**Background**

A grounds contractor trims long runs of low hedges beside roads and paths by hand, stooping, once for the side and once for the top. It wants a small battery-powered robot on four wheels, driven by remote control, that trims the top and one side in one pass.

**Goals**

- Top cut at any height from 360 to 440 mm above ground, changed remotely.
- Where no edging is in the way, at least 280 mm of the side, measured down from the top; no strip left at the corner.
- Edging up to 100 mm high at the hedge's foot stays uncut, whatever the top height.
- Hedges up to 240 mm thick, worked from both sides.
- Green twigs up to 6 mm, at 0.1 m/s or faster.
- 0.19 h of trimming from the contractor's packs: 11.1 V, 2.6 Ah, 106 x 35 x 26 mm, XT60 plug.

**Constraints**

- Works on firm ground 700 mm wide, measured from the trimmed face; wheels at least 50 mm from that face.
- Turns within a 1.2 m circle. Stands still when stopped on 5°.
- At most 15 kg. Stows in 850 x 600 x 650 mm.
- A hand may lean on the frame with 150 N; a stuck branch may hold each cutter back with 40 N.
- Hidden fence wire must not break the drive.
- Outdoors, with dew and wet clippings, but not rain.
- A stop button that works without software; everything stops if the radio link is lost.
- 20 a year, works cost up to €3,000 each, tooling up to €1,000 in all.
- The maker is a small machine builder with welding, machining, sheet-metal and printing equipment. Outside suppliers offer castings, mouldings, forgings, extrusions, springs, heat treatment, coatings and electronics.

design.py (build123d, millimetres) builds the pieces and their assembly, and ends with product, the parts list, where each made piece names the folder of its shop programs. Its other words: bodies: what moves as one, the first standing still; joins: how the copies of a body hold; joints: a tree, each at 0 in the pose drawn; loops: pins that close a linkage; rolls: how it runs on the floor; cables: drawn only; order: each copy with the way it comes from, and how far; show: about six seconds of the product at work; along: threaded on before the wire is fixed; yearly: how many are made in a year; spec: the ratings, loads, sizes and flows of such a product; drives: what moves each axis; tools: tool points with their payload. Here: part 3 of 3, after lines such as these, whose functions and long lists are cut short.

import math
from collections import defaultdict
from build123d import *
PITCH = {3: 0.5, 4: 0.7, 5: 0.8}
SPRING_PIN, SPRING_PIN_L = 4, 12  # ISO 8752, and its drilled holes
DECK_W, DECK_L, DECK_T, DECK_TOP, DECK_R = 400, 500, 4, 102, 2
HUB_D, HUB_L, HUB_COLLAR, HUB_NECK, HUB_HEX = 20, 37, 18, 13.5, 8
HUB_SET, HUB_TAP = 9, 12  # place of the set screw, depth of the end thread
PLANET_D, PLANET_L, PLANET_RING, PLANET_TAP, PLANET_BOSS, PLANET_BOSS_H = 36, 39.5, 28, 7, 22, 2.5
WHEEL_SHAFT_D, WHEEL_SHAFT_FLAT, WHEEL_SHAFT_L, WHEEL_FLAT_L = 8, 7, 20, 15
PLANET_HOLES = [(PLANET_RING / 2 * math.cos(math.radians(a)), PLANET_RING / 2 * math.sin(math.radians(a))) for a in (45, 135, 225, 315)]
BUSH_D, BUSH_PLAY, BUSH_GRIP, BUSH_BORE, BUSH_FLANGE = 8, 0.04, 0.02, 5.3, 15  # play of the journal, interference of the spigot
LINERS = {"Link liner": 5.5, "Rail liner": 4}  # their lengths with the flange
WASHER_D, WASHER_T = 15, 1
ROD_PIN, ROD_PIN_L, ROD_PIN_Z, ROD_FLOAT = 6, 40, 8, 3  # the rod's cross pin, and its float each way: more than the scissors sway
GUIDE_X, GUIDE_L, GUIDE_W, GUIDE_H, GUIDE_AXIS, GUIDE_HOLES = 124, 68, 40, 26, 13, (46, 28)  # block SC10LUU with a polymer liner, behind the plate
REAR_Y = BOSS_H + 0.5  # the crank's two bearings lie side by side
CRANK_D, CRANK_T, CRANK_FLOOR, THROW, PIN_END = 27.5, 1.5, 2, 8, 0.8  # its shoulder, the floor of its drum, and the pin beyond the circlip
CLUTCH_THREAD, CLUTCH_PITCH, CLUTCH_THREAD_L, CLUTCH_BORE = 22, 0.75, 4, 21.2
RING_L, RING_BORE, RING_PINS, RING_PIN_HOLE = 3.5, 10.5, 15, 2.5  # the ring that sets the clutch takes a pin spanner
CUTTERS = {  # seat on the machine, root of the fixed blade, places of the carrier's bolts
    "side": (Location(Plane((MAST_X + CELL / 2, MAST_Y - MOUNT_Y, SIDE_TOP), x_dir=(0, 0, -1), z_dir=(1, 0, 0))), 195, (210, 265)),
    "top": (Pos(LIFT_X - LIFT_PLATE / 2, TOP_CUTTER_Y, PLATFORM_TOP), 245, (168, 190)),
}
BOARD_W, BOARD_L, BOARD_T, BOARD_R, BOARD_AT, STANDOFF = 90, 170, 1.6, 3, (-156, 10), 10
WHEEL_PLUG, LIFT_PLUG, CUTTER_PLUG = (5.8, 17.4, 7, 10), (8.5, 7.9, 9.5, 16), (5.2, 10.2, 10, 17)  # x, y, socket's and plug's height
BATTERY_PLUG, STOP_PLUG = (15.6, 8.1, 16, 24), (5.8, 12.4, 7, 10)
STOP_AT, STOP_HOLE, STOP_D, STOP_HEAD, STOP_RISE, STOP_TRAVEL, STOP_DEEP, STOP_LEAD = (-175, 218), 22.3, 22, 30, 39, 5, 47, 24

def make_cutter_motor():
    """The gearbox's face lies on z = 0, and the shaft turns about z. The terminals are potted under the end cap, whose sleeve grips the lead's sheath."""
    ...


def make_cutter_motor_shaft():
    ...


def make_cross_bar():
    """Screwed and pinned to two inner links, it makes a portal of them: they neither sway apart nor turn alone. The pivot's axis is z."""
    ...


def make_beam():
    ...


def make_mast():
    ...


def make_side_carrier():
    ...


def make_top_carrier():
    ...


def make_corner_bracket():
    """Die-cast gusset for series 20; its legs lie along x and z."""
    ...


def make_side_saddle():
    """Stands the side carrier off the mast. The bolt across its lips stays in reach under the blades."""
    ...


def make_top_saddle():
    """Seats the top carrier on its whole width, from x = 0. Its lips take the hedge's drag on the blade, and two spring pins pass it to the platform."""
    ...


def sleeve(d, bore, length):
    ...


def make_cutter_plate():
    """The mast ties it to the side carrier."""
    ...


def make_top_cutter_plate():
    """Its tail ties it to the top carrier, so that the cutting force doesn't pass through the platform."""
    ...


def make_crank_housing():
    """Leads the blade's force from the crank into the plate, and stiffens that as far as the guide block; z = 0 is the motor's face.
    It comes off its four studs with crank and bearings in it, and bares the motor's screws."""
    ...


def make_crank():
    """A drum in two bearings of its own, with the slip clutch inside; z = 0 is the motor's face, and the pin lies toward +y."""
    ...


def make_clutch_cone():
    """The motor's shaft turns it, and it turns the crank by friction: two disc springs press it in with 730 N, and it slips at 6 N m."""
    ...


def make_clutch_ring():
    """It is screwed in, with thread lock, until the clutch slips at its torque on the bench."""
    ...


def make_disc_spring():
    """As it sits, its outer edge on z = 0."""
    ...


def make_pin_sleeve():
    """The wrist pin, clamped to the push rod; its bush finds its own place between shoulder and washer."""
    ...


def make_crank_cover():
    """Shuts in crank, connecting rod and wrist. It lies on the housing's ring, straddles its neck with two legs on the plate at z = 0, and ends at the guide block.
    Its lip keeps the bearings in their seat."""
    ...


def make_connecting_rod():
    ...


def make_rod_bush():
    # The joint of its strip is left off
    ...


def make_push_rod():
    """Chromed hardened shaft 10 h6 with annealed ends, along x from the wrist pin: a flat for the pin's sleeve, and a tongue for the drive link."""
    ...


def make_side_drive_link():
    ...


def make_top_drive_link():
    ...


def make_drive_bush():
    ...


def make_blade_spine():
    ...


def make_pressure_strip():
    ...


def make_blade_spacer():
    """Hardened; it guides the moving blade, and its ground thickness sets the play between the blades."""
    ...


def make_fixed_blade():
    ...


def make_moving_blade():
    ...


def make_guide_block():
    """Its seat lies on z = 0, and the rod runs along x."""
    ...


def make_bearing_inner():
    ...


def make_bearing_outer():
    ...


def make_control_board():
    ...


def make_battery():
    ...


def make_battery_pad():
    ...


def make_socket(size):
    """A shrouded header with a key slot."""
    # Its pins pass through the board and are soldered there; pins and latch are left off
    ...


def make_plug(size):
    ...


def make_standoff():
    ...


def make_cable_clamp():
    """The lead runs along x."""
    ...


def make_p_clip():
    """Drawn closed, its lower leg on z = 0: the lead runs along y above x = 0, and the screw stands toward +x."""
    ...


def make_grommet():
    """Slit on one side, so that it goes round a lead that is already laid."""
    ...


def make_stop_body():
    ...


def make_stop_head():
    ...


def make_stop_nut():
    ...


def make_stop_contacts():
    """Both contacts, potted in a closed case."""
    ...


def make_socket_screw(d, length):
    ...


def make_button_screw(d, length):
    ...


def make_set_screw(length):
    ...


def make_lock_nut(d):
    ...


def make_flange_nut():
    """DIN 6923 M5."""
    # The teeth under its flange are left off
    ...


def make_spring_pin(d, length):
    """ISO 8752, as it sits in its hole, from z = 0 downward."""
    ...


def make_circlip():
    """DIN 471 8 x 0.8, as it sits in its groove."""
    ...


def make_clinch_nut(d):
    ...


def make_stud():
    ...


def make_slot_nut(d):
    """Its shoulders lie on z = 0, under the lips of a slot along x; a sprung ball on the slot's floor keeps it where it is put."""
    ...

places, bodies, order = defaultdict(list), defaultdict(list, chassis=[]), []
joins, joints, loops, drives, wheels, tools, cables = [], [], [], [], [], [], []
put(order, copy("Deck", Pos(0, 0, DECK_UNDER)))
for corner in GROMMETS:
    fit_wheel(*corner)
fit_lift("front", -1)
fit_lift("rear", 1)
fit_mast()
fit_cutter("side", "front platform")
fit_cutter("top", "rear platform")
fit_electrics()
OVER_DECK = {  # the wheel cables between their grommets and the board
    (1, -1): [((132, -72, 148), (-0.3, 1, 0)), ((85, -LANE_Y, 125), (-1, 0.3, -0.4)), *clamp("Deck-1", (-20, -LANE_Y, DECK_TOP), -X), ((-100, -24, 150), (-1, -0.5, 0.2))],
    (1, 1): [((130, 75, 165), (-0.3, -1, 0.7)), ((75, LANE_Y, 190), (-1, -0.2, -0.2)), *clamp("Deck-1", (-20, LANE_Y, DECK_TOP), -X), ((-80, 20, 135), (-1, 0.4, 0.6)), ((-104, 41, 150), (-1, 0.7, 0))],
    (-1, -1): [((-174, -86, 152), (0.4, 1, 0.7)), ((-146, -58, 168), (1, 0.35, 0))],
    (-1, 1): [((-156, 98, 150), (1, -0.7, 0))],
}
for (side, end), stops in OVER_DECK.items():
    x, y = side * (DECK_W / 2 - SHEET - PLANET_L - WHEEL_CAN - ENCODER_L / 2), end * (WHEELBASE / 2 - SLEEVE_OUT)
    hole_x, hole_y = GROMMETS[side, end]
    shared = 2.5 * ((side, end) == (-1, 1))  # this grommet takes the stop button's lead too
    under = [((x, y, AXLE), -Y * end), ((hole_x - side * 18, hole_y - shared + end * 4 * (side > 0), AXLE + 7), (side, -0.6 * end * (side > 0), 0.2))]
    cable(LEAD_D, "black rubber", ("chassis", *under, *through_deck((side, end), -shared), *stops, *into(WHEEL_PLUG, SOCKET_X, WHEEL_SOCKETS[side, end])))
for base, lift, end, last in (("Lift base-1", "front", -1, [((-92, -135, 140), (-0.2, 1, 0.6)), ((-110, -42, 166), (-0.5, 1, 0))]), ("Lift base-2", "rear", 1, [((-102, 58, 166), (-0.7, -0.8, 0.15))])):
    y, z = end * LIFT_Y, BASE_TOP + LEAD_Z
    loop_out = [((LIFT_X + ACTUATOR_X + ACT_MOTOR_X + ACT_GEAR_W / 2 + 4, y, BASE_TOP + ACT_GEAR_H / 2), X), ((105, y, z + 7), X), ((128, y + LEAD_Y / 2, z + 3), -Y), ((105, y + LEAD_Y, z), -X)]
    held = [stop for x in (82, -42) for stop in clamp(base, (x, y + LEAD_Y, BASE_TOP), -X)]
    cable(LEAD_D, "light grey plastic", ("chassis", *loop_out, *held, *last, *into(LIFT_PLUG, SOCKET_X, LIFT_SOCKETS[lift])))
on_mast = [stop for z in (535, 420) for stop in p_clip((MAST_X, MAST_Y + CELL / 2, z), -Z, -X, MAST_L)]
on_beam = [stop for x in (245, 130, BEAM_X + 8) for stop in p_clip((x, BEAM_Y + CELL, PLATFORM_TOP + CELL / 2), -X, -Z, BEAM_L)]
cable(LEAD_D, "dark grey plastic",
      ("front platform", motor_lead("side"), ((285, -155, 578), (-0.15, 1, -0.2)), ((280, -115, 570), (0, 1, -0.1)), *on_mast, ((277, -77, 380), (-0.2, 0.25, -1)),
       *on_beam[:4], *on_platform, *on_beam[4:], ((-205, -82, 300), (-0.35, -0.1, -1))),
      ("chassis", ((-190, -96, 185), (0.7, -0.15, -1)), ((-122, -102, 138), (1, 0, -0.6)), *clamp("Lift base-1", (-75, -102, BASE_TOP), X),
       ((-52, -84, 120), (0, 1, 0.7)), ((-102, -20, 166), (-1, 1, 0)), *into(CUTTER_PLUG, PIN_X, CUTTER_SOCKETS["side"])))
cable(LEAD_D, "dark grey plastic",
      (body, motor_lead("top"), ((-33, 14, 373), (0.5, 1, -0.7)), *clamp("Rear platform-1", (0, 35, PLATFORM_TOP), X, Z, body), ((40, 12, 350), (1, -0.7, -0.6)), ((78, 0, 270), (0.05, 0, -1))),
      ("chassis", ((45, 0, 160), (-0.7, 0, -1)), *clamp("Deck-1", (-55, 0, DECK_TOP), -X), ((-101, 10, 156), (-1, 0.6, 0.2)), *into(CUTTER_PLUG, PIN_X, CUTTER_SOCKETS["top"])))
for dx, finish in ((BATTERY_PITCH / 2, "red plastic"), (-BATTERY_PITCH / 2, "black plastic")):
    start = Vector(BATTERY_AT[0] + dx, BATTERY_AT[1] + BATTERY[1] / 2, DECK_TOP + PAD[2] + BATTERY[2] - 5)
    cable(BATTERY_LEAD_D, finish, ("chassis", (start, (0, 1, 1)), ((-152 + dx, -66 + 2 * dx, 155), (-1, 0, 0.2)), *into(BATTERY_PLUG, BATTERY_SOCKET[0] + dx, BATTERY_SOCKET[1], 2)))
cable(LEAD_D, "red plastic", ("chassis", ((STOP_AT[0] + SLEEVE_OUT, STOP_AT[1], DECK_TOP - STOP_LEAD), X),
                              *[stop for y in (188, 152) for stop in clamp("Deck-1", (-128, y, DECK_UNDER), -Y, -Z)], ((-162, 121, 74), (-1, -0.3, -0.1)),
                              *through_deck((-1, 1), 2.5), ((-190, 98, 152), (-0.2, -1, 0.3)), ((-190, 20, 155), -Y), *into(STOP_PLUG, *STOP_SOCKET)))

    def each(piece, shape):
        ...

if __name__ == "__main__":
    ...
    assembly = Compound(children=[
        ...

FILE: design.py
        *each("Cross bar", make_cross_bar()),  # Cross bar
        *each("Beam", make_beam()),  # Beam
        *each("Mast", make_mast()),  # Mast
        *each("Corner bracket", make_corner_bracket()),  # Corner bracket
        *each("Cutter plate", make_cutter_plate()),  # Cutter plate
        *each("Top cutter plate", make_top_cutter_plate()),  # Top cutter plate
        *each("Cutter motor", make_cutter_motor()),  # Cutter motor
        *each("Cutter motor shaft", make_cutter_motor_shaft()),  # Cutter motor shaft
        *each("Guide block", make_guide_block()),  # Guide block
        *each("Crank housing", make_crank_housing()),  # Crank housing
        *each("Crank cover", make_crank_cover()),  # Crank cover
        *each("Crank", make_crank()),  # Crank
        *each("Clutch cone", make_clutch_cone()),  # Clutch cone
        *each("Clutch ring", make_clutch_ring()),  # Clutch ring
        *each("Disc spring", make_disc_spring()),  # Disc spring
        *each("Pin sleeve", make_pin_sleeve()),  # Pin sleeve
        *each("Connecting rod", make_connecting_rod()),  # Connecting rod
        *each("Front bearing inner ring", make_bearing_inner()),  # Front bearing inner ring
        *each("Front bearing outer ring", make_bearing_outer()),  # Front bearing outer ring
        *each("Rear bearing inner ring", make_bearing_inner()),  # Rear bearing inner ring
        *each("Rear bearing outer ring", make_bearing_outer()),  # Rear bearing outer ring
        *each("Rod bush", make_rod_bush()),  # Rod bush
        *each("Push rod", make_push_rod()),  # Push rod
        *each("Side drive link", make_side_drive_link()),  # Side drive link
        *each("Top drive link", make_top_drive_link()),  # Top drive link
        *each("Drive bush", make_drive_bush()),  # Drive bush
        *each("Side saddle", make_side_saddle()),  # Side saddle
        *each("Top saddle", make_top_saddle()),  # Top saddle
        *each("Side carrier", make_side_carrier()),  # Side carrier
        *each("Top carrier", make_top_carrier()),  # Top carrier
        *each("Fixed blade", make_fixed_blade()),  # Fixed blade
        *each("Moving blade", make_moving_blade()),  # Moving blade
        *each("Blade spacer", make_blade_spacer()),  # Blade spacer
        *each("Pressure strip", make_pressure_strip()),  # Pressure strip
        *each("Blade spine", make_blade_spine()),  # Blade spine
        *each("Control board", make_control_board()),  # Control board
        *each("Standoff", make_standoff()),  # Standoff
        *each("Battery", make_battery()),  # Battery
        *each("Battery pad", make_battery_pad()),  # Battery pad
        *each("Grommet", make_grommet()),  # Grommet
        *each("Cable clamp", make_cable_clamp()),  # Cable clamp
        *each("P-clip", make_p_clip()),  # P-clip
        *each("Stop button body", make_stop_body()),  # Stop button body
        *each("Stop button head", make_stop_head()),  # Stop button head
        *each("Stop button nut", make_stop_nut()),  # Stop button nut
        *each("Stop button contacts", make_stop_contacts()),  # Stop button contacts
        *each("Wheel socket", make_socket(WHEEL_PLUG)),  # Wheel socket
        *each("Wheel plug", make_plug(WHEEL_PLUG)),  # Wheel plug
        *each("Lift socket", make_socket(LIFT_PLUG)),  # Lift socket
        *each("Lift plug", make_plug(LIFT_PLUG)),  # Lift plug
        *each("Cutter socket", make_socket(CUTTER_PLUG)),  # Cutter socket
        *each("Cutter plug", make_plug(CUTTER_PLUG)),  # Cutter plug
        *each("Battery socket", make_socket(BATTERY_PLUG)),  # Battery socket
        *each("Battery plug", make_plug(BATTERY_PLUG)),  # Battery plug
        *each("Stop socket", make_socket(STOP_PLUG)),  # Stop socket
        *each("Stop plug", make_plug(STOP_PLUG)),  # Stop plug
        *each("Bracket screw", make_button_screw(3, 12)),  # Bracket screw
        *each("Motor screw, thread lock", make_button_screw(3, 8)),  # Motor screw, thread lock
        *each("Board screw, thread lock", make_button_screw(3, 6)),  # Board screw, thread lock
        *each("Standoff screw, thread lock", make_button_screw(3, 8)),  # Standoff screw, thread lock
        *each("Lift screw, thread lock", make_button_screw(4, 10)),  # Lift screw, thread lock
        *each("Clip screw, thread lock", make_button_screw(4, 8)),  # Clip screw, thread lock
        *each("Blade screw", make_button_screw(4, 12)),  # Blade screw
        *each("Pin screw, thread lock", make_button_screw(5, 20)),  # Pin screw, thread lock
        *each("Tie screw, thread lock", make_button_screw(5, 12)),  # Tie screw, thread lock
        *each("Plate screw, thread lock", make_button_screw(5, 8)),  # Plate screw, thread lock
        *each("Frame screw, thread lock", make_button_screw(5, 10)),  # Frame screw, thread lock
        *each("Blade bolt", make_button_screw(5, 14)),  # Blade bolt
        *each("Locating screw, thread lock", make_button_screw(5, 14)),  # Locating screw, thread lock
        *each("Saddle bolt", make_button_screw(5, 35)),  # Saddle bolt
        *each("Pivot screw", make_button_screw(5, 20)),  # Pivot screw
        *each("Long pivot screw", make_button_screw(5, 25)),  # Long pivot screw
        *each("Cross bar screw, thread lock", make_button_screw(5, 25)),  # Cross bar screw, thread lock
        *each("Long cross bar screw, thread lock", make_button_screw(5, 25)),  # Long cross bar screw, thread lock
        *each("Wheel screw, thread lock", make_socket_screw(4, 16)),  # Wheel screw, thread lock
        *each("Carrier bolt, thread lock", make_socket_screw(5, 30)),  # Carrier bolt, thread lock
        *each("Rod pin", make_spring_pin(ROD_PIN, ROD_PIN_L)),  # Rod pin
        *each("Spring pin", make_spring_pin(SPRING_PIN, SPRING_PIN_L)),  # Spring pin
        *each("Circlip", make_circlip()),  # Circlip
        *each("Hub set screw, thread lock", make_set_screw(6)),  # Hub set screw, thread lock
        *each("Wheel washer", sleeve(9, 4.3, 0.8)),  # Wheel washer
        *each("Clip washer", sleeve(9, 4.3, 0.8)),  # Clip washer
        *each("Wrist washer", sleeve(10, 5.3, 1)),  # Wrist washer
        *each("Tie washer", sleeve(10, 5.3, 1)),  # Tie washer
        *each("Plate washer", sleeve(10, 5.3, 1)),  # Plate washer
        *each("Pivot washer", sleeve(WASHER_D, BUSH_BORE, WASHER_T)),  # Pivot washer
        *each("Lock nut M3", make_lock_nut(3)),  # Lock nut M3
        *each("Lock nut M4", make_lock_nut(4)),  # Lock nut M4
        *each("Lock nut M5", make_lock_nut(5)),  # Lock nut M5
        *each("Flange nut", make_flange_nut()),  # Flange nut
        *each("Clinch nut M4", make_clinch_nut(4)),  # Clinch nut M4
        *each("Clinch nut M5", make_clinch_nut(5)),  # Clinch nut M5
        *each("Flush stud", make_stud()),  # Flush stud
        *each("Slot nut", make_slot_nut(5)),  # Slot nut
        *each("Slot nut M4", make_slot_nut(4)),  # Slot nut M4
    ])


def made(folder, material, finish, *threads):
    return {"folder": folder, "material": material, "finish": finish, **({"threads": list(threads)} if threads else {})}


def bought(name, material, finish, grams, *threads, **more):
    return {"bought": name, "material": material, "finish": finish, "grams": grams, **({"threads": list(threads)} if threads else {}), **more}


def thread(d, start, end, male=False, pitch=None):
    return {"male": male, "d": d, "pitch": pitch or PITCH[d], "from": start, "to": end}


SHEET_ALLOY, BAR_ALLOY, PROFILE_ALLOY = "aluminium 5052-H32", "aluminium 6061-T6", "aluminium 6063-T6"
WHEEL_MOTOR = "planetary gear motor 36 mm, 395 can, 12 V, 100:1, 90 rpm, 2 N m at 2.4 A, stall 8 A, 8 mm shaft in two ball bearings, Hall encoder under a sealed cap, with suppression capacitors"
CUTTER_MOTOR = ("planetary gear motor 36 mm, 550 can, 12 V, 36:1, 530 rpm, 1.7 N m at 10 A, stall 85 A, steel gears for 6 N m lasting and 18 N m peak, "
                "terminals potted under an end cap with a moulded-in lead of 2 x 1.5 mm2, with suppression capacitors")
ACTUATOR = "flat-base electric linear actuator 12 V, 500 N, 10 mm/s, stroke 100, 1.5 A, self-locking, with limit switches"
WHEEL = "off-road wheel 130 x 60, knobby tyre bonded to its rim, 12 mm hexagon"
STOP = "latching emergency stop button for a 22 mm hole in a 4 mm panel, 2 NC, 3 A, IP67, its contacts potted with a four-core lead"
PLUG_KINDS = {"Wheel": ("JST XH connector, 6 poles, 3 A", "white plastic", 0.6), "Lift": ("JST VH connector, 2 poles, 10 A", "white plastic", 0.8),
              "Cutter": ("XT30 connector, 15 A", "black plastic", 1), "Battery": ("XT60 connector, 30 A, 60 A peak", "black plastic", 3.5),
              "Stop": ("JST XH connector, 4 poles, 3 A", "white plastic", 0.4)}

product = {
    "name": "Remote-controlled two-face hedge trimming robot",
    "yearly": 20,
    "pieces": {
        "Deck": made("deck", SHEET_ALLOY, "aluminium"),
        "Motor bracket": made("motor_bracket", SHEET_ALLOY, "#1c1c20 anodised"),
        "Wheel hub": made("wheel_hub", BAR_ALLOY, "aluminium", thread(4, [0, 0, HUB_L], [0, 0, HUB_L - HUB_TAP]), thread(4, [0, HUB_D / 2, HUB_SET], [0, WHEEL_SHAFT_D / 2, HUB_SET])),
        "Lift base": made("lift_base", SHEET_ALLOY, "aluminium"),
        "Front platform": made("front_platform", SHEET_ALLOY, "aluminium"),
        "Rear platform": made("rear_platform", SHEET_ALLOY, "aluminium"),
        "Lift rail": made("lift_rail", BAR_ALLOY, "aluminium"),
        "Outer link": made("outer_link", BAR_ALLOY, "aluminium"),
        "Inner link": made("inner_link", BAR_ALLOY, "aluminium"),
        "Link bush": made("link_bush", "stainless steel 303", "stainless steel"),
        "Short bush": made("short_bush", "stainless steel 303", "stainless steel"),
        "Long bush": made("long_bush", "stainless steel 303", "stainless steel"),
        "Slide shoe": made("slide_shoe", "acetal (POM)", "black plastic"),
        "Cross bar": made("cross_bar", BAR_ALLOY, "aluminium"),
        "Rod block": made("rod_block", BAR_ALLOY, "aluminium"),
        "Beam": made("beam", PROFILE_ALLOY, "aluminium"),
        "Mast": made("mast", PROFILE_ALLOY, "aluminium"),
        "Side carrier": made("side_carrier", PROFILE_ALLOY, "aluminium"),
        "Top carrier": made("top_carrier", PROFILE_ALLOY, "aluminium"),
        "Side saddle": made("side_saddle", BAR_ALLOY, "#1c1c20 anodised"),
        "Top saddle": made("top_saddle", BAR_ALLOY, "aluminium"),
        "Cutter plate": made("cutter_plate", SHEET_ALLOY, "aluminium"),
        "Top cutter plate": made("top_cutter_plate", SHEET_ALLOY, "aluminium"),
        "Crank housing": made("crank_housing", BAR_ALLOY, "aluminium"),
        "Crank": made("crank", "stainless steel 303", "stainless steel", thread(CLUTCH_THREAD, [0, 0, REAR_Y], [0, 0, REAR_Y + CLUTCH_THREAD_L], False, CLUTCH_PITCH)),
        "Clutch cone": made("clutch_cone", "phosphor bronze", "bronze"),
        "Clutch ring": made("clutch_ring", "phosphor bronze", "bronze", thread(CLUTCH_THREAD, [0, 0, 0], [0, 0, RING_L], True, CLUTCH_PITCH)),
        "Crank cover": made("crank_cover", "PA12", "light grey plastic"),
        "Pin sleeve": made("pin_sleeve", "stainless steel 303", "stainless steel"),
        "Connecting rod": made("connecting_rod", BAR_ALLOY, "aluminium"),
        "Push rod": made("push_rod", "hardened shaft steel", "chrome"),
        "Side drive link": made("side_drive_link", "mild steel S235", "black paint"),
        "Top drive link": made("top_drive_link", "mild steel S235", "black paint"),
        "Drive bush": made("drive_bush", "phosphor bronze", "bronze"),
        "Fixed blade": made("fixed_blade", "spring steel", "blackened steel"),

        "Moving blade": made("moving_blade", "spring steel", "blackened steel"),
        "Blade spacer": made("blade_spacer", "stainless steel 420", "stainless steel"),
        "Pressure strip": made("pressure_strip", "stainless steel 304", "stainless steel"),
        "Blade spine": made("blade_spine", SHEET_ALLOY, "aluminium"),
        "Control board": made("control_board", "FR4", "#14307a plastic"),
        "Tyre": bought(WHEEL, "rubber", "black rubber", 135),
        "Rim": bought(WHEEL, "PA6", "#1c22a0 plastic", 40),
        "Wheel motor": bought(WHEEL_MOTOR, "steel", "zinc steel", 295, *[thread(3, [x, y, 0], [x, y, -PLANET_TAP]) for x, y in PLANET_HOLES]),
        "Wheel motor shaft": bought(WHEEL_MOTOR, "steel", "steel", 11),
        "Cutter motor": bought(CUTTER_MOTOR, "steel", "zinc steel", 345, *[thread(3, [x, y, 0], [x, y, -PLANET_TAP]) for x, y in PLANET_HOLES]),
        "Cutter motor shaft": bought(CUTTER_MOTOR, "steel", "steel", 10),
        "Actuator gearbox": bought(ACTUATOR, "aluminium", "#a4a8ae paint", 170),
        "Actuator tube": bought(ACTUATOR, "aluminium", "aluminium", 170),
        "Actuator cap": bought(ACTUATOR, "PA6", "black plastic", 6),
        "Actuator motor": bought(ACTUATOR, "steel", "stainless steel", 220),
        "Actuator rod": bought(ACTUATOR, "aluminium", "aluminium", 85),
        "Guide block": bought("linear plain bearing, a dry-running polymer liner in an SC10LUU block, for a 10 mm shaft", "aluminium", "aluminium", 130,
                              *[thread(5, [i * GUIDE_HOLES[0] / 2, k * GUIDE_HOLES[1] / 2, 0], [i * GUIDE_HOLES[0] / 2, k * GUIDE_HOLES[1] / 2, 12]) for i in (-1, 1) for k in (-1, 1)]),
        **{f"{name} bearing {ring} ring": {"bought": "BEARING 6805"} for name in ("Front", "Rear") for ring in ("inner", "outer")},
        "Disc spring": bought("stainless disc spring 20 x 10.2 x 0.8, series B of DIN 2093, free height 1.35, pressed to 0.94 with 730 N", "stainless spring steel", "stainless steel", 1.46),
        "Rod bush": bought("wrapped composite bush 8 x 10 x 8", "mild steel strip with sintered bronze and PTFE lining", "tin-plated steel", 1.7),
        **{name: bought(f"flanged plain bush 8 x 10 x {length}, flange 15, plastic", "filled pa6 with solid lubricant", "dark grey plastic", grams)
           for (name, length), grams in zip(LINERS.items(), (0.37, 0.31))},
        "Corner bracket": bought("corner bracket 2028 for profile 20, die-cast aluminium", "aluminium", "#5c6066 paint", 9),
        **{name: bought(f"slot nut with a sprung ball for profile 20, slot 6, M{d}, steel", "mild steel", "zinc steel", grams, thread(d, [0, 0, 1.3], [0, 0, -3.1]))
           for name, d, grams in (("Slot nut", 5, 2.3), ("Slot nut M4", 4, 2.5))},
        "Pivot washer": bought("large or penny washer ISO7093 M5, 15 x 1, zinc steel", "mild steel", "zinc steel", 1.2),
        "Flange nut": bought("serrated flange nut M5, stainless A2, DIN 6923", "stainless steel", "stainless steel", 2.1, thread(5, [0, 0, 0], [0, 0, 5])),
        "Spring pin": bought("slotted spring pin ISO 8752 4 x 12, heavy duty, stainless", "stainless spring steel", "stainless steel", 0.7, flexible=True),
        "Rod pin": bought("slotted spring pin ISO 8752 6 x 40, heavy duty, stainless", "stainless spring steel", "stainless steel", 5.4, flexible=True),
        "Circlip": bought("shaft circlip DIN 471 8 x 0.8, groove 7.6 x 0.9", "spring steel", "blackened steel", 0.2, flexible=True),
        "Battery": bought("lithium polymer battery pack 3S, 11.1 V, 2.6 Ah, 30 C, with 70 A protection and balancing board and thermistor", "lithium polymer", "#3d86e0 plastic", 205),
        "Battery pad": bought("self-adhesive hook-and-loop pad 32 x 84", "fabric", "black plastic", 3),
        "Standoff": bought("brass board standoff M3, 10 long, tapped through", "brass", "brass", 1.76, thread(3, [0, 0, 0], [0, 0, STANDOFF])),
        "Grommet": bought("split snap-in EPDM rubber grommet for a 16 mm hole, 16 x 11, 4 mm panel", "rubber", "light grey rubber", 1.4, flexible=True),
        "Cable clamp": bought("nylon cable clamp for a 5 mm cord, on self-adhesive foam tape", "PA6", "white plastic", 0.4),
        "P-clip": bought("nylon P-clip 5 mm, 10 wide, M4, black", "PA6", "black plastic", 0.6, flexible=True),
        "Stop button body": bought(STOP, "PA6", "black plastic", 14, thread(STOP_D, [0, 0, -13], [0, 0, -0.5], True, 1.5)),
        "Stop button head": bought(STOP, "PA6", "red plastic", 9),
        "Stop button nut": bought(STOP, "PA6", "grey plastic", 4, thread(STOP_D, [0, 0, -DECK_T - 6], [0, 0, -DECK_T], False, 1.5)),
        "Stop button contacts": bought(STOP, "PA6", "grey plastic", 34),
        **{f"{kind} {part}": bought(name, "PA6", finish, grams) for kind, (name, finish, grams) in PLUG_KINDS.items() for part in ("socket", "plug")},
        **{piece: {"bought": name, "finish": "stainless steel"} for piece, name in {
            "Bracket screw": "ISO7380 M3x12", "Motor screw, thread lock": "ISO7380 M3x8", "Clip screw, thread lock": "ISO7380 M4x8",
            "Board screw, thread lock": "ISO7380 M3x6", "Standoff screw, thread lock": "ISO7380 M3x8", "Lift screw, thread lock": "ISO7380 M4x10", "Blade screw": "ISO7380 M4x12",
            "Plate screw, thread lock": "ISO7380 M5x8", "Frame screw, thread lock": "ISO7380 M5x10", "Blade bolt": "ISO7380 M5x14", "Locating screw, thread lock": "ISO7380 M5x14",
            "Pin screw, thread lock": "ISO7380 M5x20", "Tie screw, thread lock": "ISO7380 M5x12", "Saddle bolt": "ISO7380 M5x35",
            "Pivot screw": "ISO7380 M5x20", "Long pivot screw": "ISO7380 M5x25", "Cross bar screw, thread lock": "ISO7380 M5x25", "Long cross bar screw, thread lock": "ISO7380 M5x25",
            "Wheel screw, thread lock": "ISO4762 M4x16", "Carrier bolt, thread lock": "ISO4762 M5x30",
            "Hub set screw, thread lock": "ISO4026 M4x6", "Wheel washer": "ISO7089 M4", "Clip washer": "ISO7089 M4", "Wrist washer": "ISO7089 M5", "Tie washer": "ISO7089 M5", "Plate washer": "ISO7089 M5",
            "Lock nut M3": "ISO10511 M3", "Lock nut M4": "ISO10511 M4", "Lock nut M5": "ISO7040 M5",
            "Clinch nut M4": "CLINCH M4", "Clinch nut M5": "CLINCH M5", "Flush stud": "STUD M4x12"}.items()},
    },
    "bodies": dict(bodies),
    "joins": joins,
    "joints": joints,
    "loops": loops,
    "drives": drives,
    "tools": tools,
    "rolls": {"along": [0, -1, 0], "wheels": wheels},
    # Battery rail: 11.1 V from the 3S pack (cut-out at 70 A), by its two leads and the XT60 plug, through the 30 A fuse on the board.
    # Motor rail: the same 11.1 V behind two 35 A relays in series. It carries about 10 A in trimming, 30 A with wheels and cutters at their rating,
    #   and 60 A for moments, with every bridge at its limit. The first relay charges the rail through 100 ohm; the second closes on the charged rail.
    # Stop button: red four-core lead; each of its contacts lies in the coil of one relay, with the main switch and a transistor of the processor.
    #   The processor reads both coils and the volts behind each relay: it finds a welded contact, and starts again only on a new command.
    #   It drops both relays when the link is lost, or when the accelerometer on the board reads a tilt of 15 degrees.
    # Brakes: a changeover relay for each wheel, its coil beside the second relay's. Whenever that drops, and with no battery too, it takes the motor off
    #   its bridge and shorts it. The robot then stands on up to 6 degrees, and creeps at under 25 mm/s on 15.
    # Logic rail: 3.3 V, 0.5 A, from the step-down converter, for processor, Wi-Fi module, accelerometer and encoders.
    # Wheel motors: a bridge of four MOSFETs and a DRV8701 each, limited to 2.75 A, by a black six-core cable that also carries the encoder's supply and its two channels.
    #   When the encoders fall behind the bridges' duty, a stem too thick for the gullets holds a bar back, and the processor stops the wheels.
    # Lift actuators: one DRV8870 bridge each, limited to 2.75 A, by a pale two-core cable; their limit switches are built in, and their screws need no brake.
    # Cutter motors: a bridge of four MOSFETs and a DRV8701 each, limited to 22 A, by a dark two-core cable that hangs between two clamps, slack over the lift's whole stroke.
    #   They run only while the sprung switch on the remote control is held down.
    #   Its XT30 plug fits no other socket. The processor reads the current; after 0.3 s at the limit it stops the wheels, turns the crank back, and stays off until told.
    "cables": cables,
    "order": order,
    "show": [
        {"move": {"front lift": 60, "rear lift": 60}, "seconds": 1.5},
        {"move": {"front lift": 20, "rear lift": 20, "side crank": 720, "top crank": 720}, "seconds": 1},
        {"move": {"roll": 400, "side crank": 3240, "top crank": 3240}, "seconds": 3, "steady": True},
        {"move": {"front lift": -30, "rear lift": -30}, "seconds": 1},
    ],
    "spec": {
        "grams": 12300, "volts": 11.1, "watts": 115, "run_hours": 0.19, "use": "outdoor",
        "work": [{"drive": f"{name} crank", "by": "motor", "out": f"{name} blade", "travel": 2 * THROW, "newtons": newtons, "rated": torque}
                 for name in CUTTERS for newtons, torque in ((170, 1700), (400, 4000))],  # all the time, and on a twig at the current limit
        "loads": [{"on": "Mast-1", "newtons": 150, "way": [0, 0, -1]},  # a hand leans on it
                  *[{"on": f"Fixed blade-{k}", "newtons": 40, "way": [0, 1, 0]} for k in (1, 2)]],  # a branch holds a blade back until the tyres skid
    },
}
